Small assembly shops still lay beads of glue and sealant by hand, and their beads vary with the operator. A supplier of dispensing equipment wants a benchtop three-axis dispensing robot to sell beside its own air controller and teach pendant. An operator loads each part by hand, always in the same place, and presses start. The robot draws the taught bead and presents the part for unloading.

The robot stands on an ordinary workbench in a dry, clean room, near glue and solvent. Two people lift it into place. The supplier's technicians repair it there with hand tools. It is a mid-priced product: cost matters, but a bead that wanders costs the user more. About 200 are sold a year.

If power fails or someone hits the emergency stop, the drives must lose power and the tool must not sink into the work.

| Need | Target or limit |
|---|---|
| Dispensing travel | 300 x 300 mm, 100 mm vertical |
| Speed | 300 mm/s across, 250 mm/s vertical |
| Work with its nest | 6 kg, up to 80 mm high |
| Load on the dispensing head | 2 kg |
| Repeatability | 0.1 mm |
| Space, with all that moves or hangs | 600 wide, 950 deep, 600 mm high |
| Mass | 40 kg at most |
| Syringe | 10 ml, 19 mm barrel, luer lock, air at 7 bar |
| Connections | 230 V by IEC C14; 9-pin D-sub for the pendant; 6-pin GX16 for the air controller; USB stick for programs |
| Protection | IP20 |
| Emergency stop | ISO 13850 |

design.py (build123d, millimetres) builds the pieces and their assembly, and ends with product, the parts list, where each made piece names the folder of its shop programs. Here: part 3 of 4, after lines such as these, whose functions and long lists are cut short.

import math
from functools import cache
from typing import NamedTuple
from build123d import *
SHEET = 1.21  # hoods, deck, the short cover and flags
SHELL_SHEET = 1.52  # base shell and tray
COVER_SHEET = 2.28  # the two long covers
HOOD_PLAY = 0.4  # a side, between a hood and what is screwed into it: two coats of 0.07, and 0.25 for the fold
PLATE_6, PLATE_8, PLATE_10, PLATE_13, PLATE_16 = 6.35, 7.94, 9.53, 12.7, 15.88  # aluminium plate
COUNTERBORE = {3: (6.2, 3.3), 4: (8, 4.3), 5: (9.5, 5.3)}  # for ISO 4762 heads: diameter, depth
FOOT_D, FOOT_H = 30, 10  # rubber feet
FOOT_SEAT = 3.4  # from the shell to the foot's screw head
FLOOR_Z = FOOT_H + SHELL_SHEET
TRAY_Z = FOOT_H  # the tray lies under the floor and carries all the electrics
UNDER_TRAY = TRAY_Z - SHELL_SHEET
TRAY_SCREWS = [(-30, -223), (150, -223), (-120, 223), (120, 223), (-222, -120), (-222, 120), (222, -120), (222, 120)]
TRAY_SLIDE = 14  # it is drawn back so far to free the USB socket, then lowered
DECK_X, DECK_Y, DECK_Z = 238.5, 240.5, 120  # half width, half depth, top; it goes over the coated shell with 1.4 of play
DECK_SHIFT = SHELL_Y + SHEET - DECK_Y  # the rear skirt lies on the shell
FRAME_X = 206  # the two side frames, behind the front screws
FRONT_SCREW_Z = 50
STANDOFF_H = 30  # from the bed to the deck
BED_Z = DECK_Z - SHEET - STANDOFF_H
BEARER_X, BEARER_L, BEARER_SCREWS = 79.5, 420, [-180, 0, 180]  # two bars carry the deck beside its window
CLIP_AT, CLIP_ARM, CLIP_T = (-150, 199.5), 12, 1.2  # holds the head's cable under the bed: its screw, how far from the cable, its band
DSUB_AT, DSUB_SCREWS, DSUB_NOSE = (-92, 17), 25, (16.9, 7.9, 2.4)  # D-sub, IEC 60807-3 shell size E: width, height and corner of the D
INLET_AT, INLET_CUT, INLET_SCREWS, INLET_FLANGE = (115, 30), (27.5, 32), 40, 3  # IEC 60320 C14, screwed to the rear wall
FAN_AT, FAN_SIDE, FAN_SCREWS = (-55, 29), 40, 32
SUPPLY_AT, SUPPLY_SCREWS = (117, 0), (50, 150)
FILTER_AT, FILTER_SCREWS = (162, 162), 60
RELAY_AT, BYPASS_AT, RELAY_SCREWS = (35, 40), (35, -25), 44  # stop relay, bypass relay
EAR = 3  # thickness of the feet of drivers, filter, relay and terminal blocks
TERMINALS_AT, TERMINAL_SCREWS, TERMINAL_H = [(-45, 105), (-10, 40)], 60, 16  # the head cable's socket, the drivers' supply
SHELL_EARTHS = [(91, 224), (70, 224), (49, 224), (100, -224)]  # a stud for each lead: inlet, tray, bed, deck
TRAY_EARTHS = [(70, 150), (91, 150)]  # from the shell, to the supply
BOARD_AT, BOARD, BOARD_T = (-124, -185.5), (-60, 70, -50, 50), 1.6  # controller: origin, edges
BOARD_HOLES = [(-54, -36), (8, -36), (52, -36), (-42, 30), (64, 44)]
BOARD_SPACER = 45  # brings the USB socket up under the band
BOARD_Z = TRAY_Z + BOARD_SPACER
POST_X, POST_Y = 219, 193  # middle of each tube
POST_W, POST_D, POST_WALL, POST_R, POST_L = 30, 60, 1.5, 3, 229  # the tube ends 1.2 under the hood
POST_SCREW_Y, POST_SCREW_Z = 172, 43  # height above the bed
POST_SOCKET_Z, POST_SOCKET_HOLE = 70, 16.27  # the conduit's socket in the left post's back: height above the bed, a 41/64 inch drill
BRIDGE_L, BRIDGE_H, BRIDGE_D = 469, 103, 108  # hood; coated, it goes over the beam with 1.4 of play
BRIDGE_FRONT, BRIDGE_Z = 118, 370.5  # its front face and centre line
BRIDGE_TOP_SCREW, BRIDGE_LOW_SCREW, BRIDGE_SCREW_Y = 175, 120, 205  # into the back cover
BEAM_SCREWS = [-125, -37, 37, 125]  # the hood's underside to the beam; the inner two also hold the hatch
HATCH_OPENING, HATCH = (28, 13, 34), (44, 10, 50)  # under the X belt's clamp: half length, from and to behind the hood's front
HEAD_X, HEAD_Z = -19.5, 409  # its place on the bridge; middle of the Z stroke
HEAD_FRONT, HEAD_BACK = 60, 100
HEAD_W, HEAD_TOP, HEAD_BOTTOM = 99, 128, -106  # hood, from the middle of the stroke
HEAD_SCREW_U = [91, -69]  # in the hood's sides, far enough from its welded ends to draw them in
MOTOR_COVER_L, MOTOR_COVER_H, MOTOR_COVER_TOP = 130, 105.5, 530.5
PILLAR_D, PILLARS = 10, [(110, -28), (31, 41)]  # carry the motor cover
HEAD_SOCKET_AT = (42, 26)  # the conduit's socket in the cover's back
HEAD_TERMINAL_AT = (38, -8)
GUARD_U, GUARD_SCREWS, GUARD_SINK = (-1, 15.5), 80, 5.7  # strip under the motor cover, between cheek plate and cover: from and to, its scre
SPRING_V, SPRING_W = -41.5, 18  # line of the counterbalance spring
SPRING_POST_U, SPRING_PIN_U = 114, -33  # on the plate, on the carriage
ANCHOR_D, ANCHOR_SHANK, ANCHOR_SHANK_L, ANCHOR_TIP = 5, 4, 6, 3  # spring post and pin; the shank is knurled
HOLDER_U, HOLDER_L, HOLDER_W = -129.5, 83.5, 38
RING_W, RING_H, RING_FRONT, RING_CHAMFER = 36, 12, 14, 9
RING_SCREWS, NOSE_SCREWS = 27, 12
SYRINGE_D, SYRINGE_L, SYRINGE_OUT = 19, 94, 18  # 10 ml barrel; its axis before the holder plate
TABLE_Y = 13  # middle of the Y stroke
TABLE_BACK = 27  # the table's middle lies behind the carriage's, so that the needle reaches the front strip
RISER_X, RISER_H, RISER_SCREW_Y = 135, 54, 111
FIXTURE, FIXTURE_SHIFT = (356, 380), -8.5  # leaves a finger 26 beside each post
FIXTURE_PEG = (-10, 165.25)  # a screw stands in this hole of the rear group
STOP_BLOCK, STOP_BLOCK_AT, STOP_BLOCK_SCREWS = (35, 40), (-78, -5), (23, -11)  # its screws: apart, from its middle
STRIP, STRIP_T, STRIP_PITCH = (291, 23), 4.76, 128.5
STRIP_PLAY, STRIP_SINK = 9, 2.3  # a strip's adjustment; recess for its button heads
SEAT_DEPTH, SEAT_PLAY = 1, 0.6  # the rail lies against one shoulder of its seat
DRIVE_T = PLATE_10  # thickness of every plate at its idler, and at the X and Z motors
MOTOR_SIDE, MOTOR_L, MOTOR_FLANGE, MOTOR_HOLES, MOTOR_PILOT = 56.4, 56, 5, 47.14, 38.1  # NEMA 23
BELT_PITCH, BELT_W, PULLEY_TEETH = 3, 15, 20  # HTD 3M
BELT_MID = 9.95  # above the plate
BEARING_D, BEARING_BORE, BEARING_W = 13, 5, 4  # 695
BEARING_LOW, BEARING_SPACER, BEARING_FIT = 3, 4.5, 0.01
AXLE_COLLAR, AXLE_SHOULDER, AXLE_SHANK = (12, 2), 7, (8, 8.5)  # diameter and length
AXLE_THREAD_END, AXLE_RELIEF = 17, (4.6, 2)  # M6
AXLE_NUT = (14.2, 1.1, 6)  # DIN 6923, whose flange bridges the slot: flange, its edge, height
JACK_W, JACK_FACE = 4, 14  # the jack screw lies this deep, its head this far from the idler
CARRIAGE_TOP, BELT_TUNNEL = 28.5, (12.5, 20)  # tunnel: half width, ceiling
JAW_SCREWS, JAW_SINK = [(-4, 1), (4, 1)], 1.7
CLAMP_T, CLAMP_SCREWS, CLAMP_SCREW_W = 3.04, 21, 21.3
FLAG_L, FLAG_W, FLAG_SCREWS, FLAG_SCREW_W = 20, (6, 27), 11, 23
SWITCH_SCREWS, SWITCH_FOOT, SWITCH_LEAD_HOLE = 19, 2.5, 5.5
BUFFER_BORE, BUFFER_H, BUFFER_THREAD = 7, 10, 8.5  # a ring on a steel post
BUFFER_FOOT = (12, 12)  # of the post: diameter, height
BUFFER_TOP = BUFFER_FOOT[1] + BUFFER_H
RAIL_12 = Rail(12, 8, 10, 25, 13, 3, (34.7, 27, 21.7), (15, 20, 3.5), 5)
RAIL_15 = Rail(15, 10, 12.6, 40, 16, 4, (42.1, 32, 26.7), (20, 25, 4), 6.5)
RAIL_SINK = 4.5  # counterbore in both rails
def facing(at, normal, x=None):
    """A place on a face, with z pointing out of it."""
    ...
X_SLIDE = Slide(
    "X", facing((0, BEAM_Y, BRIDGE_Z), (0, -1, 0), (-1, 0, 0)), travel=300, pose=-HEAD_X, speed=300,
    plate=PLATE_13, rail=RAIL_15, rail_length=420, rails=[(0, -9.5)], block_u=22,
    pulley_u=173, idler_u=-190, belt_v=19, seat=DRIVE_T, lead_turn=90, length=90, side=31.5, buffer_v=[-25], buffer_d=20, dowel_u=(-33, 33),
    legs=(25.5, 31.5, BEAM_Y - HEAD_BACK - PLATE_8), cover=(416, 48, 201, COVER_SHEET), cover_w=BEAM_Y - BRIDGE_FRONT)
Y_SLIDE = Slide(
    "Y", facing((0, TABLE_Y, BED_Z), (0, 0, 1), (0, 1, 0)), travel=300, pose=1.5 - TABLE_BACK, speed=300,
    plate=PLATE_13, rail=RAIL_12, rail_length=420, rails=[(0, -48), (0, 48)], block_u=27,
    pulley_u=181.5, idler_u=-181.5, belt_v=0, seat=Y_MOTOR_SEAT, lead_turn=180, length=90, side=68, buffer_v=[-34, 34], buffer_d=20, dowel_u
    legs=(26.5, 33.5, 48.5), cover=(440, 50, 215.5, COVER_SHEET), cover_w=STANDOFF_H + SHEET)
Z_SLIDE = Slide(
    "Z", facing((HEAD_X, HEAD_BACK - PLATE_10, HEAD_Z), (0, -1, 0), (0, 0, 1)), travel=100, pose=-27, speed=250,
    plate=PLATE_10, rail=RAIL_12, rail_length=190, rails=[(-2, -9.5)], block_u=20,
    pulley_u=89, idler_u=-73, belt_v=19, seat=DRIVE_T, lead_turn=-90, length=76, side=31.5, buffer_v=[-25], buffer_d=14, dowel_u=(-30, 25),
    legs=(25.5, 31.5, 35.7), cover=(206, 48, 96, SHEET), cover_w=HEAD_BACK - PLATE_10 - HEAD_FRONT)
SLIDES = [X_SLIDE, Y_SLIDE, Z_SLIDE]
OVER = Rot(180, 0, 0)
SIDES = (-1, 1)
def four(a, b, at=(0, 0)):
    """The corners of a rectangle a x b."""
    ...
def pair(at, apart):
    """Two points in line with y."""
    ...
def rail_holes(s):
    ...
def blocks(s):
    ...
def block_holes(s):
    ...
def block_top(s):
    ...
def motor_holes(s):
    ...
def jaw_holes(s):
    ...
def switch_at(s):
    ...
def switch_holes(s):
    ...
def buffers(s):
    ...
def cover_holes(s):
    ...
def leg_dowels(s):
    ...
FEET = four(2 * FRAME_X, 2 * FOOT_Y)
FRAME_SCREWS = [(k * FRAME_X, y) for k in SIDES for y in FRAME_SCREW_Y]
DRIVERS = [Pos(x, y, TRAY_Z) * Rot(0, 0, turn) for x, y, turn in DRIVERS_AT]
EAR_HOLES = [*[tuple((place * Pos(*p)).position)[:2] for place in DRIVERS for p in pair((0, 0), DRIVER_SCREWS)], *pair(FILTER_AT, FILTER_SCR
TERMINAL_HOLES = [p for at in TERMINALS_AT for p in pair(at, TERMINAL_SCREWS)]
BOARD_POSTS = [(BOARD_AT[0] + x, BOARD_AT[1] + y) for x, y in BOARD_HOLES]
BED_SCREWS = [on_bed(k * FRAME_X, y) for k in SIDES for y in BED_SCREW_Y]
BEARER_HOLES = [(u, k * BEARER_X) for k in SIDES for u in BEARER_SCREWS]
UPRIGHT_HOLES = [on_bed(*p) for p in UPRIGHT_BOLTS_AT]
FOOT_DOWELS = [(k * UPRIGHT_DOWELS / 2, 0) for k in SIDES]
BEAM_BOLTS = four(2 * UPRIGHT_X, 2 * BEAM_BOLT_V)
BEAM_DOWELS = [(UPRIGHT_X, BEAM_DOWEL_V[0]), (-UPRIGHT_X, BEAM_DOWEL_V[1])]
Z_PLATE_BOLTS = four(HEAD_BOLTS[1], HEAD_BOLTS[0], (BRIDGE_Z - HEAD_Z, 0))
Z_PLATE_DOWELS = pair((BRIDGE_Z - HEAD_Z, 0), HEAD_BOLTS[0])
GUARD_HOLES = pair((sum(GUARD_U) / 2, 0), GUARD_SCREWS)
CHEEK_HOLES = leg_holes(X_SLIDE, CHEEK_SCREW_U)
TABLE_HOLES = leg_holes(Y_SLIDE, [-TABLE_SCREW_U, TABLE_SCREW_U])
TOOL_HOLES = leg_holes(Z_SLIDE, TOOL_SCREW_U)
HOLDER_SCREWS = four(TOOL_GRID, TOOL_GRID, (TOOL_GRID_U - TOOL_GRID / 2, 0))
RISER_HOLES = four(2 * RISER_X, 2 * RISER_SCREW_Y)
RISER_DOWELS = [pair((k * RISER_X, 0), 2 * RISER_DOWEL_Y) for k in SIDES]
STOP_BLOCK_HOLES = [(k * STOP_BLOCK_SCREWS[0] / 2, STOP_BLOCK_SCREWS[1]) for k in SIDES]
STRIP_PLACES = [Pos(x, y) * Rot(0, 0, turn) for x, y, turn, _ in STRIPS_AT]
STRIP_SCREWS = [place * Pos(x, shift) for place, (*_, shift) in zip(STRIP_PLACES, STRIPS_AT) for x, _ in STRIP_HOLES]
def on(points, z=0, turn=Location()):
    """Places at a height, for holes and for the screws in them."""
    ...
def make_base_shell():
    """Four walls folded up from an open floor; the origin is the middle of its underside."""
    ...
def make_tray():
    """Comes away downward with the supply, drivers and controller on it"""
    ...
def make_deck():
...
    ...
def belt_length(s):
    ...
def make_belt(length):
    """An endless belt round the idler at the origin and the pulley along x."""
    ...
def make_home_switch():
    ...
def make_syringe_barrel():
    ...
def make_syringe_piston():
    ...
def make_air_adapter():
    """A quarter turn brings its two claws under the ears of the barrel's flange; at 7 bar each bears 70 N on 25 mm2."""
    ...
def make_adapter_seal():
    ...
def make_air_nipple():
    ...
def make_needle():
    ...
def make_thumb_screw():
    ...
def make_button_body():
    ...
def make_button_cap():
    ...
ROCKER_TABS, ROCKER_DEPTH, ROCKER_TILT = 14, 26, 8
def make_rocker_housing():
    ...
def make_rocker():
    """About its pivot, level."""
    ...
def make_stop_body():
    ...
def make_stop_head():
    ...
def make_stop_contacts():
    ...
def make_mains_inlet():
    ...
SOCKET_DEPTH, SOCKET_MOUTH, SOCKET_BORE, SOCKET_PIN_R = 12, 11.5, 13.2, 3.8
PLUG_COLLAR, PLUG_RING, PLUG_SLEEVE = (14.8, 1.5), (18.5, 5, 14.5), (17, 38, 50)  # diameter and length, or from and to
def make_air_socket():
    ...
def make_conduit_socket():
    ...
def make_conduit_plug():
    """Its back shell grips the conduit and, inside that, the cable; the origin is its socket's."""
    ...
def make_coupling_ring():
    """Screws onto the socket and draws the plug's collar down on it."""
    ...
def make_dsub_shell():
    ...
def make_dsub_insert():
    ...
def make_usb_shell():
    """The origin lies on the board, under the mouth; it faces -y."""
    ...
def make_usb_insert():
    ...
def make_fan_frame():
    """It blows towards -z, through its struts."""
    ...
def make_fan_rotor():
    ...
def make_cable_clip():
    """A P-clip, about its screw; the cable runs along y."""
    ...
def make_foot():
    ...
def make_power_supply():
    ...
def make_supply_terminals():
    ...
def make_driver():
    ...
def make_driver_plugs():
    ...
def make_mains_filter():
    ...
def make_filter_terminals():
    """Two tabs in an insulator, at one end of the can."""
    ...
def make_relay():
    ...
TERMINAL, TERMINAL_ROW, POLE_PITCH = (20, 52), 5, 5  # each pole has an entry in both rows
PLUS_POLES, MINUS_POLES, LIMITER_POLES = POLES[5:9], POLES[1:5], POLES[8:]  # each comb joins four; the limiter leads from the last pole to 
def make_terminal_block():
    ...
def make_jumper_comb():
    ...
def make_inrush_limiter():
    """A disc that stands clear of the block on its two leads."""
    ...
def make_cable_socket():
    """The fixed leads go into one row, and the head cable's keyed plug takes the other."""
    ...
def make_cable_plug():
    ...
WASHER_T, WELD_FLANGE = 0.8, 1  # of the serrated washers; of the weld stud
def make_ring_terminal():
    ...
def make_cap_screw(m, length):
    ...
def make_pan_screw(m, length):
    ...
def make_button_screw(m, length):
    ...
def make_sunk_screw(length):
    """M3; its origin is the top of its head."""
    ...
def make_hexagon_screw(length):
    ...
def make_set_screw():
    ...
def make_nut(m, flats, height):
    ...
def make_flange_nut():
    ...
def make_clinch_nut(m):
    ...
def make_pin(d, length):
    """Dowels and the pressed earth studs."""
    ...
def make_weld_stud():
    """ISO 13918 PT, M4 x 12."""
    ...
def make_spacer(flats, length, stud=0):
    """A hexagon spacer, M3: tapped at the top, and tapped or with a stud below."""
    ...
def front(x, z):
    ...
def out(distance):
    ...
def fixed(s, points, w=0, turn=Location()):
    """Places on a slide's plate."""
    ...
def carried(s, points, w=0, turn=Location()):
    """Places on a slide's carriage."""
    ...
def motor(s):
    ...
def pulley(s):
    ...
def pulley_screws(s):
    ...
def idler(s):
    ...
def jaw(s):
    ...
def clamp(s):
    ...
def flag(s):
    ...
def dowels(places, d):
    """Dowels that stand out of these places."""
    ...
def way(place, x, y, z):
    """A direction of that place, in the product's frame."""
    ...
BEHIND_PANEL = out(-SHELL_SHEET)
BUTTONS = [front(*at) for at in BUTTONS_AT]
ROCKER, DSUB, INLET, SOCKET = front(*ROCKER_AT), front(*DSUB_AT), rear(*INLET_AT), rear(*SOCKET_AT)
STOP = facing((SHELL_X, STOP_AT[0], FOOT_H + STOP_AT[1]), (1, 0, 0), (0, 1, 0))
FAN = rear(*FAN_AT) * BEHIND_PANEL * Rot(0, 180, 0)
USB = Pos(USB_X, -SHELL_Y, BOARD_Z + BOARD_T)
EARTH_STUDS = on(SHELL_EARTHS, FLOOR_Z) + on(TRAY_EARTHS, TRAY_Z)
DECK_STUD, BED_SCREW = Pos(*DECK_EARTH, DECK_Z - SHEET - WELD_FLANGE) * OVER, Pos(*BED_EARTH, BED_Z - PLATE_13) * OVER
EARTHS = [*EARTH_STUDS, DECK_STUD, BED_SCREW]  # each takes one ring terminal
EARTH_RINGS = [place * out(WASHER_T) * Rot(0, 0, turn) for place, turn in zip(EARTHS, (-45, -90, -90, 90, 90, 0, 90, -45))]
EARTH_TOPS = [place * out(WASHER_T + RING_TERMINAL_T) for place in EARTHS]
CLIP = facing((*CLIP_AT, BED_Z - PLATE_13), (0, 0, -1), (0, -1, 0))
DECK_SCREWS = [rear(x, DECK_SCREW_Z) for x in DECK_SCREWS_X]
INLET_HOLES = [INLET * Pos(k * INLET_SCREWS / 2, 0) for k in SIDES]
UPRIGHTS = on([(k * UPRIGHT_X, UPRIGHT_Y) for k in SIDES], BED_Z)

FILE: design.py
POST_SOCKET = facing((-POST_X, POST_Y + POST_D / 2 - POST_WALL, BED_Z + POST_SOCKET_Z), (0, 1, 0), (-1, 0, 0))
BRIDGE_HOOD = facing((0, BRIDGE_FRONT, BRIDGE_Z), (0, 1, 0), (-1, 0, 0))
HOOD_SCREWS = [X_SLIDE.frame * facing((u, BRIDGE_H / 2 + SHEET * (abs(u) < HATCH[0]), -PLATE_13 / 2), (0, 1, 0)) for u in BEAM_SCREWS]
BRIDGE_SCREWS = [facing((k * along, BRIDGE_SCREW_Y, BRIDGE_Z + up * BRIDGE_H / 2), (0, 0, up))
                 for up, along in ((1, BRIDGE_TOP_SCREW), (-1, BRIDGE_LOW_SCREW)) for k in SIDES]
HEAD = Z_SLIDE.frame
HEAD_HOOD = HEAD * out(Z_SLIDE.cover_w) * OVER
HEAD_TERMINALS = HEAD * Pos(*HEAD_TERMINAL_AT, -PLATE_10) * OVER
CABLE_SOCKETS, SUPPLY_BLOCK = [Pos(*TERMINALS_AT[0], TRAY_Z), HEAD_TERMINALS], Pos(*TERMINALS_AT[1], TRAY_Z)
COVER_BACK = -PLATE_10 - MOTOR_COVER_L
HEAD_SOCKET = HEAD * Pos(*HEAD_SOCKET_AT, COVER_BACK + SHEET) * OVER * Rot(0, 0, -90)
CONDUIT_ENDS = [POST_SOCKET, HEAD_SOCKET]
SPRING_FOOT = HEAD * facing((Z_SLIDE.pose + SPRING_PIN_U + ANCHOR_D / 2, SPRING_V, SPRING_W), (1, 0, 0))
TOOL = HEAD * Pos(Z_SLIDE.pose, 0, Z_SLIDE.legs[2])
HOLDER = TOOL * Pos(HOLDER_U, 0, PLATE_6)
SYRINGE = Pos((HOLDER * Pos(PLATE_6, 0, PLATE_6 + SYRINGE_OUT)).position)
RING = SYRINGE * out(HOLDER_L - RING_H - PLATE_6)
TABLE_AT = Pos(0, TABLE_Y + Y_SLIDE.pose + TABLE_BACK, BED_Z + Y_SLIDE.legs[2])
RISERS = [TABLE_AT * Pos(k * RISER_X, 0, PLATE_10) for k in SIDES]
FIXTURE_AT = TABLE_AT * Pos(0, FIXTURE_SHIFT, PLATE_10 + RISER_H)
FIXTURE_TOP = FIXTURE_AT * out(PLATE_10)
BEARINGS = [BEARING_LOW, BEARING_LOW + BEARING_W + BEARING_SPACER]
IDLER_TOP = BEARINGS[1] + BEARING_W

if __name__ == "__main__":
    X, Y, Z = SLIDES
    cap, pan, button = make_cap_screw, make_pan_screw, make_button_screw
    washer_3, washer_4, lock_washer = make_ring(7, 3.2, 0.5), make_ring(9, 4.3, WASHER_T), make_ring(8, 4.3, WASHER_T)
    nut_3, block_12 = make_nut(3, 5.5, 2.4), make_block(RAIL_12)

    def each(piece, places):
        return [place * piece for place in places]

    assembly = Compound(children=[
        out(FOOT_H) * make_base_shell(),  # Base shell-1
        *each(make_clinch_nut(4), on(TRAY_SCREWS, FLOOR_Z)),  # Floor nut
        *each(make_clinch_nut(4), [place * BEHIND_PANEL * OVER for place in DECK_SCREWS]),  # Deck nut
        *each(make_side_frame(), [facing((k * FRAME_X, 0, FLOOR_Z), (1, 0, 0), (0, 1, 0)) for k in SIDES]),  # Side frame
        *each(button(4, 10), on(FRAME_SCREWS, FOOT_H, OVER)),  # Frame screw
        *each(make_foot(), on(FEET, FOOT_H)),  # Foot
        *each(make_ring(12.6, 5.3, 1), on(FEET, FOOT_H - FOOT_SEAT)),  # Foot washer
        *each(cap(5, 16), on(FEET, FOOT_H - FOOT_SEAT, OVER)),  # Foot screw, thread lock
        *each(pan(4, 10), [front(k * FRAME_X, FRONT_SCREW_Z) for k in SIDES]),  # Front screw
        Pos(0, DECK_SHIFT, DECK_Z) * Rot(0, 180, 0) * make_deck(),  # Deck-1
        *each(make_deck_corner(), [place * out(SHEET) * Rot(0, 180, 0) for place in DECK_SCREWS[2:]]),  # Deck corner
        *each(pan(4, 5), [place * out(SHEET) for place in DECK_SCREWS]),  # Deck screw

        *each(make_button_body(), BUTTONS),  # Push button body
        *each(make_button_cap(), BUTTONS),  # Push button cap
        *each(make_nut(19, 22, 3), [place * BEHIND_PANEL * OVER for place in BUTTONS]),  # Push button nut
        ROCKER * make_rocker_housing(),  # Mains switch housing-1
        ROCKER * out(1) * Rot(0, -ROCKER_TILT, 0) * make_rocker(),  # Mains switch rocker-1
        STOP * make_stop_body(),  # Emergency stop body-1
        STOP * make_stop_head(),  # Emergency stop head-1
        STOP * BEHIND_PANEL * OVER * make_ring(29, 22, 6),  # Emergency stop nut-1
        STOP * make_stop_contacts(),  # Emergency stop contacts-1
        DSUB * make_dsub_shell(),  # Pendant socket shell-1
        DSUB * make_dsub_insert(),  # Pendant socket insert-1
        *each(make_spacer(4.75, 5, 7), [DSUB * Pos(k * DSUB_SCREWS / 2, 0, 0.9) for k in SIDES]),  # Pendant jack screw
        *each(nut_3, [DSUB * Pos(k * DSUB_SCREWS / 2, 0) * BEHIND_PANEL * OVER * Rot(0, 0, 30) for k in SIDES]),  # Pendant socket nut
        INLET * make_mains_inlet(),  # Mains inlet-1
        *each(make_sunk_screw(10), [place * out(INLET_FLANGE) for place in INLET_HOLES]),  # Mains inlet screw
        *each(make_nut(3, 5.5, 4), [place * BEHIND_PANEL * OVER for place in INLET_HOLES]),  # Mains inlet nut
        SOCKET * BEHIND_PANEL * make_air_socket(),  # Air controller socket-1
        SOCKET * make_nut(16, 18, 2),  # Air controller socket nut-1
        FAN * make_fan_frame(),  # Fan frame-1
        FAN * make_fan_rotor(),  # Fan rotor-1
        *each(pan(3, 16), [FAN * place for place in on(four(FAN_SCREWS, FAN_SCREWS), -SHELL_SHEET, OVER)]),  # Fan screw
        *each(make_nut(3, 5.5, 4), [FAN * place for place in on(four(FAN_SCREWS, FAN_SCREWS), 10)]),  # Fan nut

        out(UNDER_TRAY) * make_tray(),  # Tray-1
        *each(pan(4, 8), on(TRAY_SCREWS, UNDER_TRAY, OVER)),  # Tray screw
        *each(make_clinch_nut(4), on(EAR_HOLES, UNDER_TRAY, OVER)),  # Tray nut M4
        *each(make_clinch_nut(3), on(TERMINAL_HOLES, UNDER_TRAY, OVER)),  # Tray nut M3
        Pos(*SUPPLY_AT, TRAY_Z) * make_power_supply(),  # Power supply-1
        Pos(*SUPPLY_AT, TRAY_Z) * make_supply_terminals(),  # Power supply terminals-1
        *each(pan(4, 5), on(four(*SUPPLY_SCREWS, SUPPLY_AT), UNDER_TRAY, OVER)),  # Power supply screw
        *each(make_driver(), DRIVERS),  # Stepper driver
        *each(make_driver_plugs(), DRIVERS),  # Stepper driver plugs
        Pos(*FILTER_AT, TRAY_Z) * make_mains_filter(),  # Mains filter-1
        *each(make_filter_terminals(), [Pos(*FILTER_AT, TRAY_Z) * Rot(0, 0, turn) for turn in (0, 180)]),  # Mains filter terminals
        Pos(*RELAY_AT, TRAY_Z) * make_relay(),  # Stop relay-1
        Pos(*BYPASS_AT, TRAY_Z) * make_relay(),  # Bypass relay-1
        *each(pan(4, 8), on(EAR_HOLES, TRAY_Z + EAR)),  # Unit screw
        SUPPLY_BLOCK * make_terminal_block(),  # Terminal block-1
        *each(make_jumper_comb(), [SUPPLY_BLOCK * Pos(0, sum(poles) / len(poles), TERMINAL_H) for poles in (PLUS_POLES, MINUS_POLES)]),  # Jumper comb
        SUPPLY_BLOCK * Pos(TERMINAL_ROW, sum(LIMITER_POLES) / 2, TERMINAL_H) * make_inrush_limiter(),  # Inrush limiter-1
        *each(make_cable_socket(), CABLE_SOCKETS),  # Head cable socket
        *each(make_cable_plug(), CABLE_SOCKETS),  # Head cable plug
        *each(pan(3, 8), [*on(TERMINAL_HOLES, TRAY_Z + EAR), *[HEAD_TERMINALS * place for place in on(pair((0, 0), TERMINAL_SCREWS), EAR)]]),  # Terminal block screw
        *each(make_pin(4, 12), [place * BEHIND_PANEL for place in EARTH_STUDS]),  # Earth stud
        DECK_STUD * out(-WELD_FLANGE) * make_weld_stud(),  # Deck earth stud-1
        *each(lock_washer, EARTHS + EARTH_TOPS),  # Earth washer
        *each(make_ring_terminal(), EARTH_RINGS),  # Earth ring terminal
        *each(make_nut(4, 7, 3.2), [place * out(WASHER_T) for place in EARTH_TOPS[:-1]]),  # Earth nut
        EARTH_TOPS[-1] * out(WASHER_T) * pan(4, 8),  # Bed earth screw-1
        Pos(*BOARD_AT, BOARD_Z) * make_controller_board(),  # Controller board-1
        USB * make_usb_shell(),  # USB socket-1
        USB * make_usb_insert(),  # USB socket insert-1
        *each(make_spacer(5.5, BOARD_SPACER), on(BOARD_POSTS, TRAY_Z)),  # Board spacer
        *each(pan(3, 6), on(BOARD_POSTS, UNDER_TRAY, OVER)),  # Board spacer screw
        *each(pan(3, 6), on(BOARD_POSTS, BOARD_Z + BOARD_T)),  # Board screw

        Y.frame * make_bed(),  # Bed-1
        *each(cap(5, 16), fixed(Y, BED_SCREWS, -COUNTERBORE[5][1])),  # Bed screw
        *each(make_deck_bearer(), fixed(Y, pair((0, 0), 2 * BEARER_X))),  # Deck bearer
        *each(cap(3, 20), fixed(Y, BEARER_HOLES, -PLATE_13, OVER)),  # Bearer screw
        CLIP * make_cable_clip(),  # Cable clip-1
        CLIP * out(2 * CLIP_T) * washer_4,  # Clip washer-1
        CLIP * out(2 * CLIP_T + WASHER_T) * pan(4, 8),  # Clip screw-1
        *each(make_upright(), UPRIGHTS),  # Upright
        *dowels([place * foot for place in UPRIGHTS for foot in on(FOOT_DOWELS, 0, OVER)], 4),  # Upright dowel
        *each(cap(8, 30), fixed(Y, UPRIGHT_HOLES, -PLATE_13, OVER)),  # Upright bolt
        Pos(-POST_X, POST_Y, BED_Z) * make_left_post(),  # Left post-1
        Pos(POST_X, POST_Y, BED_Z) * make_right_post(),  # Right post-1
        *each(button(4, 8), [facing((k * (POST_X + POST_W / 2), POST_SCREW_Y, BED_Z + POST_SCREW_Z), (k, 0, 0)) for k in SIDES]),  # Post screw
        X.frame * make_x_beam(),  # X beam-1
        *each(cap(6, 25), fixed(X, BEAM_BOLTS)),  # Beam bolt
        *dowels(fixed(X, BEAM_DOWELS, -PLATE_13, OVER), 6),  # Beam dowel
        BRIDGE_HOOD * make_bridge_hood(),  # Bridge hood-1
        facing((0, BRIDGE_FRONT + BRIDGE_D, BRIDGE_Z), (0, -1, 0), (1, 0, 0)) * make_bridge_back(),  # Bridge back-1
        *each(make_clinch_nut(3), [place * out(-2 * SHEET - HOOD_PLAY) * OVER for place in BRIDGE_SCREWS]),  # Bridge back nut
        *each(button(3, 6), BRIDGE_SCREWS),  # Bridge back screw
        BRIDGE_HOOD * Pos(0, -BRIDGE_H / 2) * Rot(90, 0, 0) * make_bridge_hatch(),  # Bridge hatch-1
        *each(pan(4, 8), HOOD_SCREWS),  # Bridge hood screw

        *each(make_rail(X), fixed(X, X.rails, -SEAT_DEPTH)),  # X rail
        *each(make_rail(Y), fixed(Y, Y.rails, -SEAT_DEPTH)),  # Y rail
        *each(make_rail(Z), fixed(Z, Z.rails, -SEAT_DEPTH)),  # Z rail
        *each(cap(3, 10), fixed(X, rail_holes(X), X.rail.height - RAIL_SINK - SEAT_DEPTH)),  # X rail screw
        *each(cap(3, 8), fixed(Y, rail_holes(Y), Y.rail.height - RAIL_SINK - SEAT_DEPTH)),  # Y rail screw
        *each(cap(3, 8), fixed(Z, rail_holes(Z), Z.rail.height - RAIL_SINK - SEAT_DEPTH)),  # Z rail screw
        *each(make_block(RAIL_15), carried(X, blocks(X), -SEAT_DEPTH)),  # X block
        *each(block_12, carried(Y, blocks(Y), -SEAT_DEPTH)),  # Y block
        *each(block_12, carried(Z, blocks(Z), -SEAT_DEPTH)),  # Z block
        X.frame * Pos(X.pose, 0) * make_x_carriage(),  # X carriage-1
        Y.frame * Pos(Y.pose, 0) * make_y_carriage(),  # Y carriage-1
        Z.frame * Pos(Z.pose, 0) * make_z_carriage(),  # Z carriage-1
        *dowels([place for s in SLIDES for place in carried(s, leg_dowels(s), s.legs[2])], 3),  # Carriage dowel
        *each(cap(3, 10), carried(X, block_holes(X), block_top(X) + X.rail.grip)),  # X block screw
        *each(cap(3, 8), carried(Y, block_holes(Y), block_top(Y) + Y.rail.grip)),  # Y block screw
        *each(cap(3, 8), carried(Z, block_holes(Z), block_top(Z) + Z.rail.grip)),  # Z block screw
        idler(X) * out(BELT_MID) * make_belt(belt_length(X)),  # X belt-1
        idler(Y) * out(BELT_MID) * make_belt(belt_length(Y)),  # Y belt-1
        idler(Z) * out(BELT_MID) * make_belt(belt_length(Z)),  # Z belt-1

        *each(make_motor_caps(), [motor(X), motor(Y)]),  # Motor caps
        *each(make_motor_stator(), [motor(X), motor(Y)]),  # Motor stator
        *each(make_motor_socket(), [motor(X), motor(Y)]),  # Motor socket
        *each(make_motor_shaft(), [motor(X), motor(Y)]),  # Motor shaft
        motor(Z) * make_motor_caps(),  # Z motor caps-1
        motor(Z) * make_motor_stator(),  # Z motor stator-1
        motor(Z) * make_motor_socket(),  # Z motor socket-1
        motor(Z) * make_motor_shaft(),  # Z motor shaft-1
        motor(Z) * make_motor_brake(),  # Z motor brake-1
        *each(cap(4, 12), [place for s in SLIDES for place in fixed(s, motor_holes(s), -s.seat - MOTOR_FLANGE, OVER)]),  # Motor screw, thread lock
        *each(make_clinch_nut(4), fixed(Y, motor_holes(Y))),  # Y motor nut
        *each(make_pulley(), [pulley(X), pulley(Z)]),  # Pulley
        pulley(Y) * make_y_pulley(),  # Y pulley-1
        *each(make_set_screw(), [place for s in SLIDES for place in pulley_screws(s)]),  # Pulley set screw, thread lock
        *each(make_idler(), [idler(s) * out(BELT_MID) for s in SLIDES]),  # Idler
        *each(make_ring(7.6, BEARING_BORE, BEARING_W), [idler(s) * out(w) for s in SLIDES for w in BEARINGS]),  # Idler bearing inner ring
        *each(make_ring(BEARING_D, 8.1, BEARING_W), [idler(s) * out(w) for s in SLIDES for w in BEARINGS]),  # Idler bearing outer ring
        *each(make_ring(AXLE_SHOULDER, 5.2, BEARING_SPACER), [idler(s) * out(BEARING_LOW + BEARING_W) for s in SLIDES]),  # Bearing spacer
        *each(make_idler_axle(), [idler(s) for s in SLIDES]),  # Idler axle
        *each(washer_3, [idler(s) * out(IDLER_TOP) for s in SLIDES]),  # Idler washer
        *each(pan(3, 6), [idler(s) * out(IDLER_TOP + 0.5) for s in SLIDES]),  # Idler screw, thread lock
        *each(make_flange_nut(), [idler(s) * out(-DRIVE_T) * OVER for s in SLIDES]),  # Axle nut
        *each(cap(3, 20), [idler(s) * facing((-JACK_FACE, 0, -JACK_W), (-1, 0, 0)) for s in SLIDES]),  # Tension screw
        *each(make_belt_jaw(), [jaw(s) for s in SLIDES]),  # Belt jaw
        *each(button(3, 10), [place for s in SLIDES for place in carried(s, jaw_holes(s), CARRIAGE_TOP - JAW_SINK)]),  # Belt jaw screw, thread lock
        *each(make_belt_clamp(), [clamp(s) for s in SLIDES]),  # Belt clamp
        *each(cap(3, 8), [clamp(s) * Pos(k * CLAMP_SCREWS / 2, 0, CLAMP_T) for s in SLIDES for k in SIDES]),  # Belt clamp screw, thread lock
        *each(make_home_flag(), [flag(s) for s in SLIDES]),  # Home flag
        *each(pan(3, 6), [flag(s) * Pos(k * FLAG_SCREWS / 2, 0, SHEET) for s in SLIDES for k in SIDES]),  # Home flag screw
        *each(make_home_switch(), [s.frame * Pos(*switch_at(s)) for s in SLIDES]),  # Home switch
        *each(pan(3, 6), [place for s in SLIDES for place in fixed(s, switch_holes(s), SWITCH_FOOT)]),  # Home switch screw
        *each(make_buffer_post(), [place for s in SLIDES for place in fixed(s, buffers(s))]),  # Buffer post
        *[place * make_ring(s.buffer_d, BUFFER_BORE, BUFFER_H) for s in (X, Y) for place in fixed(s, buffers(s), BUFFER_FOOT[1])],  # Buffer
        *each(make_ring(Z.buffer_d, BUFFER_BORE, BUFFER_H), fixed(Z, buffers(Z), BUFFER_FOOT[1])),  # Z buffer
        *each(washer_4, [place for s in SLIDES for place in fixed(s, buffers(s), BUFFER_TOP)]),  # Buffer washer
        *each(cap(4, 30), [place for s in SLIDES for place in fixed(s, buffers(s), BUFFER_TOP + WASHER_T)]),  # Buffer screw
        X.frame * out(X.cover_w) * make_x_cover(),  # X cover-1
        Y.frame * out(Y.cover_w) * make_y_cover(),  # Y cover-1
        Z.frame * out(Z.cover_w) * make_z_cover(),  # Z cover-1
        *each(make_clinch_nut(4), [place for s in (X, Z) for place in fixed(s, cover_holes(s), s.cover_w - SHEET, OVER)]),  # Hood nut
        *each(pan(4, 6), [place for s in (X, Z) for place in fixed(s, cover_holes(s), s.cover_w + s.cover[3])]),  # Cover screw
        *each(make_spacer(5.5, STANDOFF_H, 6), fixed(Y, cover_holes(Y))),  # Deck spacer
        *each(pan(3, 8), fixed(Y, cover_holes(Y), Y.cover_w + COVER_SHEET)),  # Y cover screw

        X.frame * Pos(X.pose, 0, X.legs[2]) * make_cheek_plate(),  # Cheek plate-1
        *each(cap(3, 10), carried(X, CHEEK_HOLES, X.legs[2] + PLATE_8 - COUNTERBORE[3][1])),  # Cheek screw
        HEAD * make_z_plate(),  # Z plate-1
        *each(cap(4, 16), fixed(Z, Z_PLATE_BOLTS)),  # Z plate screw
        *each(make_pin(4, 16), fixed(Z, Z_PLATE_DOWELS, -PLATE_10 - PLATE_8 + 0.5)),  # Z plate dowel
        HEAD_HOOD * make_head_hood(),  # Head hood-1
        *each(button(3, 6), [HEAD * facing((u, k * HEAD_W / 2, -PLATE_10 / 2), (0, k, 0)) for k in SIDES for u in HEAD_SCREW_U]),  # Head hood screw
        HEAD * out(-PLATE_10) * OVER * make_guard_strip(),  # Guard strip-1
        *each(cap(3, 12), fixed(Z, GUARD_HOLES, GUARD_SINK - PLATE_10 - PLATE_13, OVER)),  # Guard strip screw
        *each(make_cover_pillar(), fixed(Z, PILLARS, -PLATE_10, OVER)),  # Cover pillar
        *each(cap(4, 16), fixed(Z, PILLARS)),  # Pillar screw
        Pos(HEAD_X, HEAD_BACK, MOTOR_COVER_TOP) * Rot(0, 180, 0) * make_motor_cover(),  # Motor cover-1
        *each(pan(4, 8), fixed(Z, PILLARS, COVER_BACK, OVER)),  # Motor cover screw
        *each(make_conduit_socket(), CONDUIT_ENDS),  # Conduit socket
        *each(make_nut(16, 18, 2), [POST_SOCKET * out(POST_WALL), HEAD_SOCKET * out(SHEET)]),  # Conduit socket nut
        *each(make_conduit_plug(), CONDUIT_ENDS),  # Conduit plug
        *each(make_coupling_ring(), CONDUIT_ENDS),  # Conduit plug ring
        HEAD * Pos(SPRING_POST_U, SPRING_V) * make_spring_post(),  # Spring post-1
        HEAD * facing((Z.pose + SPRING_PIN_U, -Z.side, SPRING_W), (0, -1, 0)) * make_spring_pin(),  # Spring pin-1
        SPRING_FOOT * make_balance_spring(),  # Balance spring-1

        TOOL * make_tool_plate(),  # Tool plate-1
        *each(cap(3, 8), [TOOL * place for place in on(TOOL_HOLES, PLATE_6 - COUNTERBORE[3][1])]),  # Tool plate screw
        HOLDER * make_holder_plate(),  # Holder plate-1
        *each(make_hexagon_screw(12), [TOOL * place for place in on(HOLDER_SCREWS, 2 * PLATE_6)]),  # Holder screw
        RING * make_syringe_ring(),  # Syringe ring-1
        *each(cap(3, 8), [HOLDER * place for place in on(pair((HOLDER_L - RING_H / 2, 0), RING_SCREWS), COUNTERBORE[3][1], OVER)]),  # Syringe ring screw
        SYRINGE * out(-PLATE_6) * make_nose_seat(),  # Nose seat-1
        *each(cap(3, 12), [HOLDER * place for place in on(pair((PLATE_6 / 2, 0), NOSE_SCREWS), 0, OVER)]),  # Nose seat screw
        RING * facing((SYRINGE_D / 2 + 10, 0, RING_H / 2), (1, 0, 0)) * make_thumb_screw(),  # Thumb screw-1
        SYRINGE * make_syringe_barrel(),  # Syringe barrel-1
        SYRINGE * make_syringe_piston(),  # Syringe piston-1
        SYRINGE * make_air_adapter(),  # Air adapter-1
        SYRINGE * make_adapter_seal(),  # Air adapter O-ring-1
        SYRINGE * make_air_nipple(),  # Air nipple-1
        SYRINGE * make_needle(),  # Needle-1

        TABLE_AT * make_table_plate(),  # Table plate-1
        *each(cap(4, 12), carried(Y, TABLE_HOLES, Y.legs[2] + PLATE_10 - COUNTERBORE[4][1])),  # Table screw
        *each(make_riser(), RISERS),  # Riser
        *dowels([TABLE_AT * place for seats in RISER_DOWELS for place in on(seats, PLATE_10, OVER)], 4),  # Riser dowel
        *dowels([place * out(RISER_H) for place in RISERS], 4),  # Fixture dowel
        *each(cap(5, 16), [TABLE_AT * place for place in on(RISER_HOLES, COUNTERBORE[5][1], OVER)]),  # Riser screw
        FIXTURE_AT * make_fixture_plate(),  # Fixture plate-1
        *each(cap(5, 16), [TABLE_AT * place for place in on(RISER_HOLES, 2 * PLATE_10 + RISER_H - COUNTERBORE[5][1])]),  # Fixture screw
        *each(make_locating_strip(), [FIXTURE_TOP * place for place in STRIP_PLACES]),  # Locating strip
        *each(button(4, 10), [FIXTURE_TOP * place * out(STRIP_T - STRIP_SINK) for place in STRIP_SCREWS]),  # Strip screw, thread lock
        FIXTURE_TOP * Pos(*STOP_BLOCK_AT) * make_stop_block(),  # Stop block-1
        *each(cap(4, 12), [FIXTURE_TOP * Pos(*STOP_BLOCK_AT) * place for place in on(STOP_BLOCK_HOLES, PLATE_6)]),  # Stop block screw
        FIXTURE_TOP * Pos(*FIXTURE_PEG) * cap(4, 8),  # Peg screw-1
    ])

    # ---- Pieces

    ANODISED, BLUE = "anodised aluminium", "#24356b paint"

    def made(names, material, finish):
        return {name: {"folder": name.lower().replace(" ", "_"), "material": material, "finish": finish} for name in names}

    def standard(name, names, **more):
        return {piece: {"bought": name, **more} for piece in names}

    def unit(name, material, finish, grams, *threads, **more):
        return {"bought": name, "material": material, "finish": finish, "grams": grams, **({"threads": list(threads)} if threads else {}), **more}

    def thread(male, d, pitch, start, end, at=(0, 0)):
        return {"male": male, "d": d, "pitch": pitch, "from": [*at, start], "to": [*at, end]}

    def set_screw_threads(r, height):
        return [{"male": False, "d": 3, "pitch": 0.5, "from": [r * x, r * y, height], "to": [4 * x, 4 * y, height]} for x, y in ((0, 1), (1, 0))]

    def guide(s, rating, rail_grams, block_grams):
        name = f"profile rail and carriage miniature {s.rail.size}, standard, {s.rail_length} long, {rating} kN"
        holes = [thread(False, 3, 0.5, s.rail.top, s.rail.top - s.rail.holes[2], at) for at in four(*s.rail.holes[:2])]
        belt = f"timing belt round-tooth HTD 3M, 3 mm pitch, {BELT_W} wide, endless, {belt_length(s)} long, {belt_length(s) // BELT_PITCH} teeth"
        return {f"{s.name} rail": unit(name, "bearing steel", "ground steel", rail_grams),
                f"{s.name} block": unit(name, "bearing steel", "ground steel", block_grams, *holes),
                f"{s.name} belt": unit(belt, "rubber", "black rubber", round(0.033 * belt_length(s)), flexible=True)}

    def stepper(piece, name):
        return {f"{piece} caps": unit(name, "die-cast aluminium", "aluminium", 106), f"{piece} stator": unit(name, "laminated steel", "black paint", 585),
                f"{piece} socket": unit(name, "pa66", "white plastic", 0.3), f"{piece} shaft": unit(name, "stainless steel 303", "ground steel", 9.4)}

    MOTOR_NAME = "two-phase stepper motor NEMA 23, 56 long, 1.2 N m, 2.8 A, D shaft 8, with a keyed socket"
    BRAKE_MOTOR_NAME = MOTOR_NAME + " and a spring-applied brake 1 N m, 24 V, 5 W"
    BUTTON_NAME = "stainless panel button for a 19 mm hole, with white raised cap, 1 NO, momentary, 5 A"
    SWITCH_NAME = "rocker switch 34 x 16, cut-out 30 x 12, for panels to 3 mm, 1-pole, 16 A, 250 V"
    STOP_NAME = "emergency stop switch for a 22 mm hole, red mushroom 40 mm, turn to release, 2 NC, 10 A"
    DSUB_NAME = "D-sub socket, shell E, 9 pins, solder cups, 3 A"
    USB_NAME = "USB type A socket, right angle, for a board"
    SOCKET_NAME = "GX16 round panel socket, rear mounted, 6 pins, 125 V, 5 A"
    FAN_NAME = "axial fan 40 x 40 x 10, 24 V, 11 m3/h"
    DRIVER_NAME = "two-phase microstep driver, 20 to 50 V, 4.2 A peak, with an alarm output and screw plugs"
    PLUG_NAME = "pluggable terminal block with a keyed plug, 10 poles, 5 mm pitch, push-in, for 24 V wiring, 12 A"
    SUPPLY_NAME = "switching power supply in a vented case, 230 V in, 24 V 8.8 A out, 200 W, 215 x 115 x 30"
    FILTER_NAME = "mains filter 250 V 6 A, earthed by its can, 6.3 mm tabs"
    FOOT_NAME = "rubber foot 30 x 10, screw hole M5, 21 kg"
    CONDUIT_SOCKET_NAME = "GX16 round panel socket, rear mounted, 9 pins, 125 V, 5 A"
    CONDUIT_PLUG_NAME = "GX16 round cable plug, keyed, 9 contacts, 125 V, 5 A, with a coupling ring, a cable clamp and a back shell for 13 mm conduit"
    SYRINGE_NAME = "dispensing syringe set 10 ml, 7 bar: barrel, piston, air adapter and luer lock tip"

    pieces = {
        **made(["Base shell", "Bridge hood", "Bridge back", "Bridge hatch", "Head hood"], "steel DC01", BLUE),
        **made(["Tray"], "galvanised steel DX51D", "zinc steel"),
        **made(["Motor cover"], "steel DC01", "#b4b6bc paint"),
        **made(["Deck", "Deck corner", "X cover", "Y cover", "Z cover", "Left post", "Right post", "Belt clamp", "Home flag"], "stainless steel 304", "brushed stainless steel"),
        **made(["Side frame", "Deck bearer", "Upright", "Cover pillar", "Belt jaw"], "aluminium 6061-T6", "aluminium"),
        **made(["Bed", "X beam", "Z plate", "Guard strip"], "aluminium 6061-T6", "black anodised"),
        **made(["X carriage", "Y carriage", "Z carriage", "Cheek plate", "Tool plate", "Holder plate", "Syringe ring", "Nose seat",
                "Table plate", "Riser", "Fixture plate", "Locating strip", "Stop block"], "aluminium 6061-T6", ANODISED),
        **made(["Idler axle", "Spring post", "Spring pin"], "stainless steel 303", "stainless steel"),
        **made(["Buffer post"], "free-cutting steel 11SMnPb30", "zinc steel"),
        **made(["Balance spring"], "spring steel", "blackened steel"),
        **made(["Controller board"], "FR4", "green"),
        **guide(X, 4.61, 445, 59), **guide(Y, 2.84, 273, 34), **guide(Z, 2.84, 124, 34),
        **stepper("Motor", MOTOR_NAME), **stepper("Z motor", BRAKE_MOTOR_NAME),
        "Z motor brake": unit(BRAKE_MOTOR_NAME, "steel", "zinc steel", 330),
        "Pulley": unit("timing pulley HTD 3M, 20 teeth, 15 mm belt, bore 8", "aluminium", "aluminium", 12, *set_screw_threads(7, HUB_MIDDLE)),
        "Y pulley": unit("timing pulley HTD 3M without a hub, 20 teeth, 15 mm belt, bore 8", "aluminium", "aluminium", 9, *set_screw_threads(8, 0)),
        "Idler": unit("toothed idler pulley HTD 3M, 20 teeth, 15 mm belt, for two 695 bearings", "aluminium", "aluminium", 6),
        "Bearing spacer": unit("spacer sleeve 5.2 x 7 x 4.5, steel", "steel", "zinc steel", 0.6),
        "Axle nut": unit("serrated flange nut DIN 6923 M6, class 8, zinc steel", "steel", "zinc steel", 3.3, thread(False, 6, 1, 0, AXLE_NUT[2])),
        "Buffer": unit("polyurethane buffer sleeve 20 x 7 x 10, 95 Shore A", "rubber", "black rubber", 3.2),
        "Z buffer": unit("polyurethane buffer sleeve 14 x 7 x 10, 95 Shore A", "rubber", "black rubber", 1.3),
        "Home switch": unit("slotted optical home switch, 3.5 mm slot, NPN, 5 to 24 V, with lead", "pbt", "black plastic", 3),
        "Push button body": unit(BUTTON_NAME, "stainless steel 304", "stainless steel", 21.6, thread(True, 19, 1, 0, -16)),
        "Push button cap": unit(BUTTON_NAME, "pc", "#d9d6c8 plastic", 1),
        "Push button nut": unit(BUTTON_NAME, "nickel brass", "nickel", 4.2, thread(False, 19, 1, 0, 3)),
        "Mains switch housing": unit(SWITCH_NAME, "pa66", "black plastic", 6),
        "Mains switch rocker": unit(SWITCH_NAME, "pc", "#8c1c1c plastic", 1.5),
        "Emergency stop body": unit(STOP_NAME, "pa6", "yellow plastic", 14, thread(True, 22, 1.5, -0.5, -13)),
        "Emergency stop head": unit(STOP_NAME, "pa6", "red plastic", 14),
        "Emergency stop nut": unit(STOP_NAME, "pa6", "grey plastic", 4, thread(False, 22, 1.5, 0, 6)),
        "Emergency stop contacts": unit(STOP_NAME, "pa6", "grey plastic", 28),
        "Pendant socket shell": unit(DSUB_NAME, "steel", "nickel", 3),
        "Pendant socket insert": unit(DSUB_NAME, "pbt", "#1f4fc0 plastic", 3),
        "Pendant jack screw": unit("D-sub jack screw M3 x 5 + 7, brass", "brass", "nickel", 1, thread(True, 3, 0.5, 0, -7), thread(False, 3, 0.5, 5, 1)),
        "USB socket": unit(USB_NAME, "brass", "nickel", 1.5),
        "USB socket insert": unit(USB_NAME, "pbt", "black plastic", 0.6),
        "Mains inlet": unit("IEC appliance inlet C14, 10 A, with fuse, screwed, 6.3 mm tabs", "pa6", "black plastic", 18),
        "Air controller socket": unit(SOCKET_NAME, "zinc alloy, nickel plated", "nickel", 11.5, thread(True, 16, 1, 0, SOCKET_MOUTH)),
        "Air controller socket nut": unit(SOCKET_NAME, "brass, nickel plated", "nickel", 1.4, thread(False, 16, 1, 0, 2)),
        "Fan frame": unit(FAN_NAME, "pbt, glass-filled", "black plastic", 10),
        "Fan rotor": unit(FAN_NAME, "pbt, glass-filled", "dark grey plastic", 6.8),
        "Power supply": unit(SUPPLY_NAME, "aluminium", "aluminium", 635, *[thread(False, 4, 0.7, 0, 4, at) for at in four(*SUPPLY_SCREWS)]),
        "Power supply terminals": unit(SUPPLY_NAME, "pbt", "black plastic", 25),
        "Stepper driver": unit(DRIVER_NAME, "aluminium", "black paint", 215),
        "Stepper driver plugs": unit(DRIVER_NAME, "pa66", "green plastic", 15),
        "Mains filter": unit(FILTER_NAME, "steel", "nickel", 71),
        "Mains filter terminals": unit(FILTER_NAME, "pa66", "black plastic", 2),
        "Stop relay": unit("power relay, flange mount, coil 24 V 0.9 W, 1 NO, 20 A at 28 V DC", "pbt", "black plastic", 35),
        "Bypass relay": unit("on-delay timer relay, flange mount, 0.5 s, coil 24 V 0.9 W, 1 NO, 20 A at 28 V DC", "pbt", "black plastic", 40),
        "Terminal block": unit("push-in terminal block, 10 poles, top entry, for 24 V wiring, 15 A", "pa66", "grey plastic", 22),
        "Jumper comb": unit("insulated plug-in jumper comb, 4 poles, 5 mm pitch, 15 A", "copper", "red plastic", 1.5),
        "Inrush limiter": unit("NTC inrush current limiter, disc 15 mm, 5 ohm, 6 A", "ceramic", "black plastic", 3),
        "Head cable socket": unit(PLUG_NAME, "pa66", "grey plastic", 16),
        "Head cable plug": unit(PLUG_NAME, "pa66", "green plastic", 9),
        "Deck earth stud": unit("weld stud M4 x 12, ISO 13918 PT, stainless A2", "stainless steel 304", "stainless steel", 1, thread(True, 4, 0.7, 2, 12)),
        "Cable clip": unit("nylon P-clip 8 mm, 10 wide, M4, black", "pa6", "black plastic", 0.75, flexible=True),
        "Earth washer": unit("serrated lock washer DIN 6798 A for M4", "spring steel", "zinc steel", 0.2),
        "Earth ring terminal": unit("crimp ring terminal M4, bare, 0.5-1.5 mm2", "copper, tinned", "tin", 0.6),
        "Board spacer": unit("hexagon standoff M3 x 45, female-female, 5.5 across flats, brass", "brass", "brass", 9.2,
                             thread(False, 3, 0.5, 0, 6), thread(False, 3, 0.5, BOARD_SPACER, BOARD_SPACER - 6)),
        "Deck spacer": unit("brass hexagon spacer M3, 30 long with a 6 mm stud, 5.5 across flats", "brass", "brass", 6.7,
                            thread(True, 3, 0.5, 0, -6), thread(False, 3, 0.5, STANDOFF_H, STANDOFF_H - 6)),
        "Foot": unit(FOOT_NAME, "rubber", "black rubber", 6.5),
        "Foot washer": unit(FOOT_NAME, "zinc steel", "zinc steel", 0.8),
        "Conduit socket": unit(CONDUIT_SOCKET_NAME, "zinc alloy, nickel plated", "nickel", 12, thread(True, 16, 1, 0, SOCKET_MOUTH)),
        "Conduit socket nut": unit(CONDUIT_SOCKET_NAME, "brass, nickel plated", "nickel", 1.4, thread(False, 16, 1, 0, 2)),
        "Conduit plug": unit(CONDUIT_PLUG_NAME, "zinc alloy, nickel plated", "nickel", 20),
        "Conduit plug ring": unit(CONDUIT_PLUG_NAME, "brass, nickel plated", "nickel", 5, thread(False, 16, 1, PLUG_RING[1], SOCKET_MOUTH)),
        "Thumb screw": unit("nylon thumb screw M4 x 10, head 12 x 4.5", "pa66", "#d8d6c6 plastic", 0.7, thread(True, 4, 0.7, 0, -10)),
        "Syringe barrel": unit(SYRINGE_NAME, "pp", "#8f2618 plastic", 7.5),
        "Syringe piston": unit(SYRINGE_NAME, "hdpe", "white plastic", 0.8),
        "Air adapter": unit(SYRINGE_NAME, "pp", "#f2a81c plastic", 4.6),
        "Air adapter O-ring": unit(SYRINGE_NAME, "rubber NBR", "black rubber", 0.1),
        "Air nipple": unit(SYRINGE_NAME, "pp", "#c79a55 plastic", 0.6),
        "Needle": unit(SYRINGE_NAME, "pp and stainless steel", "#cfd0cc plastic", 0.4),
        **standard("BEARING 695", ["Idler bearing inner ring", "Idler bearing outer ring"]),
        **standard("ISO4762 M3x8", ["Y rail screw", "Z rail screw", "Y block screw", "Z block screw", "Belt clamp screw, thread lock", "Tool plate screw", "Syringe ring screw"]),

        **standard("ISO4762 M3x10", ["X rail screw", "X block screw", "Cheek screw"]),
        **standard("ISO4762 M3x12", ["Nose seat screw", "Guard strip screw"]),
        **standard("ISO4762 M3x20", ["Tension screw", "Bearer screw"]),
        **standard("ISO4762 M4x8", ["Peg screw"]),
        **standard("ISO4762 M4x12", ["Motor screw, thread lock", "Table screw", "Stop block screw"]),
        **standard("ISO4762 M4x16", ["Z plate screw", "Pillar screw"]),
        **standard("ISO4762 M4x30", ["Buffer screw"]),
        **standard("ISO4762 M5x16", ["Foot screw, thread lock", "Bed screw", "Riser screw", "Fixture screw"]),
        **standard("ISO4762 M6x25", ["Beam bolt"]),
        **standard("ISO4762 M8x30", ["Upright bolt"]),
        **standard("ISO7045 M3x6", ["Board spacer screw", "Board screw", "Idler screw, thread lock", "Home flag screw", "Home switch screw"]),
        **standard("ISO7045 M3x8", ["Terminal block screw", "Y cover screw"]),
        **standard("ISO7045 M3x16", ["Fan screw"]),
        **standard("ISO7045 M4x5", ["Deck screw", "Power supply screw"]),
        **standard("ISO7045 M4x6", ["Cover screw"]),
        **standard("ISO7045 M4x8", ["Tray screw", "Unit screw", "Bed earth screw", "Clip screw", "Bridge hood screw", "Motor cover screw"]),
        **standard("ISO7045 M4x10", ["Front screw"]),
        **standard("ISO7380 M3x6", ["Bridge back screw", "Head hood screw"]),
        **standard("ISO7380 M3x10", ["Belt jaw screw, thread lock"]),
        **standard("ISO7380 M4x8", ["Post screw"]),
        **standard("ISO7380 M4x10", ["Frame screw", "Strip screw, thread lock"]),
        **standard("ISO4017 M4x12", ["Holder screw"]),
        **standard("ISO10642 M3x10", ["Mains inlet screw"]),
        **standard("ISO4026 M3x3", ["Pulley set screw, thread lock"]),
        **standard("ISO4032 M3", ["Pendant socket nut"]),
        **standard("ISO10511 M3", ["Fan nut", "Mains inlet nut"]),
        **standard("ISO4032 M4", ["Earth nut"]),
        **standard("ISO7089 M3", ["Idler washer"]),
        **standard("ISO7089 M4", ["Clip washer", "Buffer washer"]),
        **standard("ISO2338 3x8", ["Carriage dowel"]),
        **standard("ISO2338 4x16", ["Z plate dowel", "Upright dowel", "Riser dowel", "Fixture dowel"]),
        **standard("ISO2338 6x24", ["Beam dowel"]),
        **standard("CLINCH M3", ["Tray nut M3", "Bridge back nut"]),
        **standard("CLINCH M4", ["Floor nut", "Tray nut M4", "Deck nut", "Hood nut", "Y motor nut"]),
        **standard("STUD M4x12", ["Earth stud"]),
    }
    for name in ("Front screw", "Strip screw, thread lock", "Stop block screw", "Fixture screw", "Tool plate screw", "Holder screw", "Cheek screw",
                 "Bridge back screw", "Head hood screw", "Cover screw", "Y cover screw", "Post screw"):
        pieces[name]["finish"] = "stainless steel"
    AXLE_THREAD = thread(True, 6, 1, -AXLE_SHANK[1] - AXLE_RELIEF[1], -AXLE_THREAD_END)
    pieces["Idler axle"]["threads"] = [AXLE_THREAD]

    # ---- What moves together, and the order of assembly

    def named(name, count=1, skip=0):
        return [f"{name}-{skip + k + 1}" for k in range(count)]

    def ones(*names):
        return [f"{name}-1" for name in names]

    def of(s, name, count=1):
        """A slide's copies of a piece that all three have."""
        return named(name, count, count * SLIDES.index(s))

    def motor_parts(s, *parts):
        return [f"Z motor {part}-1" if s is Z else of(s, f"Motor {part}")[0] for part in parts]

    def motor_pulley(s):
        return ones("Y pulley") if s is Y else named("Pulley", 1, (X, Z).index(s))

    def motor_case(s):
        return motor_parts(s, "caps", "stator", "socket", *["brake"] * (s is Z))

    def end_stops(s, name):
        if s is Z and name == "Buffer":
            return named("Z buffer", len(buffers(s)))
        return named(name, len(buffers(s)), sum(len(buffers(other)) for other in SLIDES[:SLIDES.index(s)]))

    def put(copies, side, travel=40):
        return {"put": copies, "from": side, "travel": travel}

    def group(name, first, *steps):
        return {"group": name, "steps": [{"put": first}, *steps]}

    def earthed(place, side):
        """The steps at one earth point: lock washer, ring terminal, lock washer, and the nut or screw."""
        k = EARTHS.index(place) + 1
        last = "Bed earth screw-1" if place is BED_SCREW else f"Earth nut-{k}"
        return [put([copy], side, 20) for copy in (f"Earth washer-{k}", f"Earth ring terminal-{k}", f"Earth washer-{len(EARTHS) + k}", last)]

    SHELL_STUDS, TRAY_STUDS = named("Earth stud", len(SHELL_EARTHS)), named("Earth stud", len(TRAY_EARTHS), len(SHELL_EARTHS))
    PLATES = {"X": "X beam-1", "Y": "Bed-1", "Z": "Z plate-1"}
    END_STOP = ["Buffer post", "Buffer", "Buffer washer", "Buffer screw"]
    ABOVE, BELOW, FRONT, REAR, LEFT, RIGHT = [0, 0, 1], [0, 0, -1], [0, -1, 0], [0, 1, 0], [-1, 0, 0], [1, 0, 0]

    def riding(s):
        return [f"{s.name} carriage-1", *of(s, "Carriage dowel", 2), *named(f"{s.name} block", len(blocks(s))), *named(f"{s.name} block screw", len(block_holes(s))),
                *of(s, "Belt jaw"), *of(s, "Belt jaw screw, thread lock", 2), *of(s, "Belt clamp"), *of(s, "Belt clamp screw, thread lock", 2), *of(s, "Home flag"), *of(s, "Home flag screw", 2)]

    def standing(s):
        return [PLATES[s.name], f"{s.name} belt-1", *named(f"{s.name} rail", len(s.rails)), *named(f"{s.name} rail screw", len(rail_holes(s))),
                *motor_case(s), *[copy for name in END_STOP for copy in end_stops(s, name)],
                *[copy for name, count in (("Motor screw, thread lock", 4), ("Idler axle", 1), ("Idler bearing inner ring", 2), ("Bearing spacer", 1), ("Idler washer", 1),
                                           ("Idler screw, thread lock", 1), ("Axle nut", 1), ("Tension screw", 1),
                                           ("Home switch", 1), ("Home switch screw", 2)) for copy in of(s, name, count)]]

    def build(s, *more):
        """A slide is built and run on the bench before it goes onto the machine."""
        top, under, end, belt_side, flag_side = [way(s.frame, *side) for side in ((0, 0, 1), (0, 0, -1), (-1, 0, 0), (0, 1, 0), (0, -1, 0))]
        rings = list(zip(of(s, "Idler bearing inner ring", 2), of(s, "Idler bearing outer ring", 2)))
        return group(
            f"{s.name} slide", [PLATES[s.name]],
            *([put(named("Beam dowel", 2), top)] if s is X else []),
            *([put(named("Y motor nut", 4), top)] if s is Y else []),
            put(named(f"{s.name} rail", len(s.rails)), top),
            put(named(f"{s.name} rail screw", len(rail_holes(s))), top),
            put(named(f"{s.name} block", len(blocks(s))), end, s.rail_length),
            group(f"{s.name} motor", motor_case(s) + motor_parts(s, "shaft"), put(motor_pulley(s), top),
                  *[put([screw], way(place, 0, 0, 1), 15) for screw, place in zip(of(s, "Pulley set screw, thread lock", 2), pulley_screws(s))]),
            put([f"@{s.name} motor"], under, 50),
            put(of(s, "Motor screw, thread lock", 4), under, 100),
            group(f"{s.name} idler", of(s, "Idler"), put(list(rings[0]), under), put(of(s, "Idler axle"), under), put(of(s, "Bearing spacer"), top),
                  put(list(rings[1]), top), put(of(s, "Idler washer"), top), put(of(s, "Idler screw, thread lock"), top)),
            put([f"@{s.name} idler"], top),
            {"put": [f"{s.name} belt-1"], "in_place": "wound"},  # with the idler at the inner end of its slot it has 13 mm to spare, and needs 11 to pass a flange
            put(of(s, "Tension screw"), end, 80),
            put(of(s, "Axle nut"), under),
            put(of(s, "Belt jaw"), top), put(of(s, "Belt clamp"), belt_side, 15), put(of(s, "Belt clamp screw, thread lock", 2), belt_side, 15),
            group(f"{s.name} carriage", [f"{s.name} carriage-1"], put(of(s, "Carriage dowel", 2), top), put(of(s, "Home flag"), flag_side), put(of(s, "Home flag screw", 2), flag_side),
                  *([put(ones("Spring pin"), flag_side)] if s is Z else [])),
            put([f"@{s.name} carriage"], top),
            put(named(f"{s.name} block screw", len(block_holes(s))), top), put(of(s, "Belt jaw screw, thread lock", 2), top),
            put(of(s, "Home switch"), top), put(of(s, "Home switch screw", 2), top),
            *[put(end_stops(s, name), top) for name in END_STOP], *more)

    SYRINGE_SET = ones("Syringe barrel", "Syringe piston", "Air adapter", "Air adapter O-ring", "Air nipple", "Needle")
    HEAD_PLUG = named("Head cable socket", 1, 1) + named("Head cable plug", 1, 1)
    order = [
        {"put": ones("Base shell")},
        put(named("Floor nut", 4), ABOVE, 130), *[{"put": named("Floor nut", 2, 5 + k), "path": [[0, 0, 20], [-30 * k, 0, 0], [0, 0, 110]]} for k in SIDES],
        put(SHELL_STUDS, BELOW, 20), put(named("Deck nut", len(DECK_SCREWS)), FRONT, 20),
        *[step for place in EARTH_STUDS[:len(SHELL_EARTHS)] for step in earthed(place, ABOVE)],
        put(named("Push button body", 2) + named("Push button cap", 2), FRONT, 50), put(named("Push button nut", 2), REAR),
        put(ones("Mains switch housing", "Mains switch rocker"), FRONT),
        put(ones("Pendant socket shell", "Pendant socket insert"), FRONT), put(named("Pendant jack screw", 2), FRONT), put(named("Pendant socket nut", 2), REAR, 20),
        put(ones("Emergency stop body", "Emergency stop head"), RIGHT), put(ones("Emergency stop nut"), LEFT),
        put(ones("Mains inlet"), REAR), put(named("Mains inlet screw", 2), REAR), put(named("Mains inlet nut", 2), FRONT, 20),
        put(ones("Air controller socket"), FRONT), put(ones("Air controller socket nut"), REAR),
        put(ones("Fan frame", "Fan rotor"), FRONT), put(named("Fan screw", 4), REAR), put(named("Fan nut", 4), FRONT, 20),
        put(named("Side frame", 2), ABOVE, 120),
        put(named("Front screw", 2), FRONT), put(named("Frame screw", 4), BELOW),
        put(named("Foot", 4) + named("Foot washer", 4), BELOW), put(named("Foot screw, thread lock", 4), BELOW),
        put(ones("Emergency stop contacts"), LEFT, 50),
        build(Y, put(named("Deck spacer", 4) + named("Deck bearer", 2), ABOVE), put(named("Bearer screw", len(BEARER_HOLES)), BELOW), *earthed(BED_SCREW, BELOW),
              *[step for k, name in enumerate(("left upright", "right upright"))
                for step in (group(name, named("Upright", 1, k), put(named("Upright dowel", 2, 2 * k), BELOW)), put([f"@{name}"], ABOVE))],
              put(named("Upright bolt", 4), BELOW)),
        put(["@Y slide"], ABOVE, 120), put(named("Bed screw", len(BED_SCREWS)), ABOVE, 50),
        group("left post", ones("Left post"), {"put": ones("Conduit socket"), "path": [[0, -20, 0], [0, 0, -90]]}, put(ones("Conduit socket nut"), REAR)),
        put(["@left post"], ABOVE, 340), put(ones("Right post"), ABOVE, 340), put(named("Post screw"), LEFT), put(named("Post screw", 1, 1), RIGHT),
        *[put(ones(name), BELOW, 90) for name in ("Cable clip", "Clip washer", "Clip screw")],
        group("tray", ones("Tray"), put(named("Tray nut M4", len(EAR_HOLES)) + named("Tray nut M3", len(TERMINAL_HOLES)) + TRAY_STUDS, BELOW, 20),
              *[step for place in EARTH_STUDS[len(SHELL_EARTHS):] for step in earthed(place, ABOVE)],
              put(ones("Power supply", "Power supply terminals"), ABOVE), put(ones("Mains filter") + named("Mains filter terminals", 2), ABOVE),
              put(ones("Stop relay", "Bypass relay", "Terminal block", "Head cable socket", "Head cable plug"), ABOVE), put(named("Stepper driver", 3) + named("Stepper driver plugs", 3), ABOVE),
              put(named("Power supply screw", 4), BELOW), put(named("Unit screw", len(EAR_HOLES)) + named("Terminal block screw", 4), ABOVE, 50),
              put(named("Jumper comb", 2) + ones("Inrush limiter"), ABOVE),
              put(named("Board spacer", len(BOARD_HOLES)), ABOVE), put(named("Board spacer screw", len(BOARD_HOLES)), BELOW),
              group("controller", ones("Controller board"), put(ones("USB socket", "USB socket insert"), ABOVE)),
              put(["@controller"], ABOVE), put(named("Board screw", len(BOARD_HOLES)), ABOVE)),
        {"put": ["@tray"], "path": [[0, TRAY_SLIDE, 0], [0, 0, -90]]}, put(named("Tray screw", len(TRAY_SCREWS)), BELOW),
        build(X), put(["@X slide"], FRONT, 90), put(named("Beam bolt", 4), FRONT),
        group("bridge hood", ones("Bridge hood"), put(named("Hood nut", 4), REAR, 20)),
        put(["@bridge hood"], FRONT, 130), put(ones("Bridge hatch"), BELOW, 20), put(named("Bridge hood screw", len(BEAM_SCREWS)), BELOW, 20),
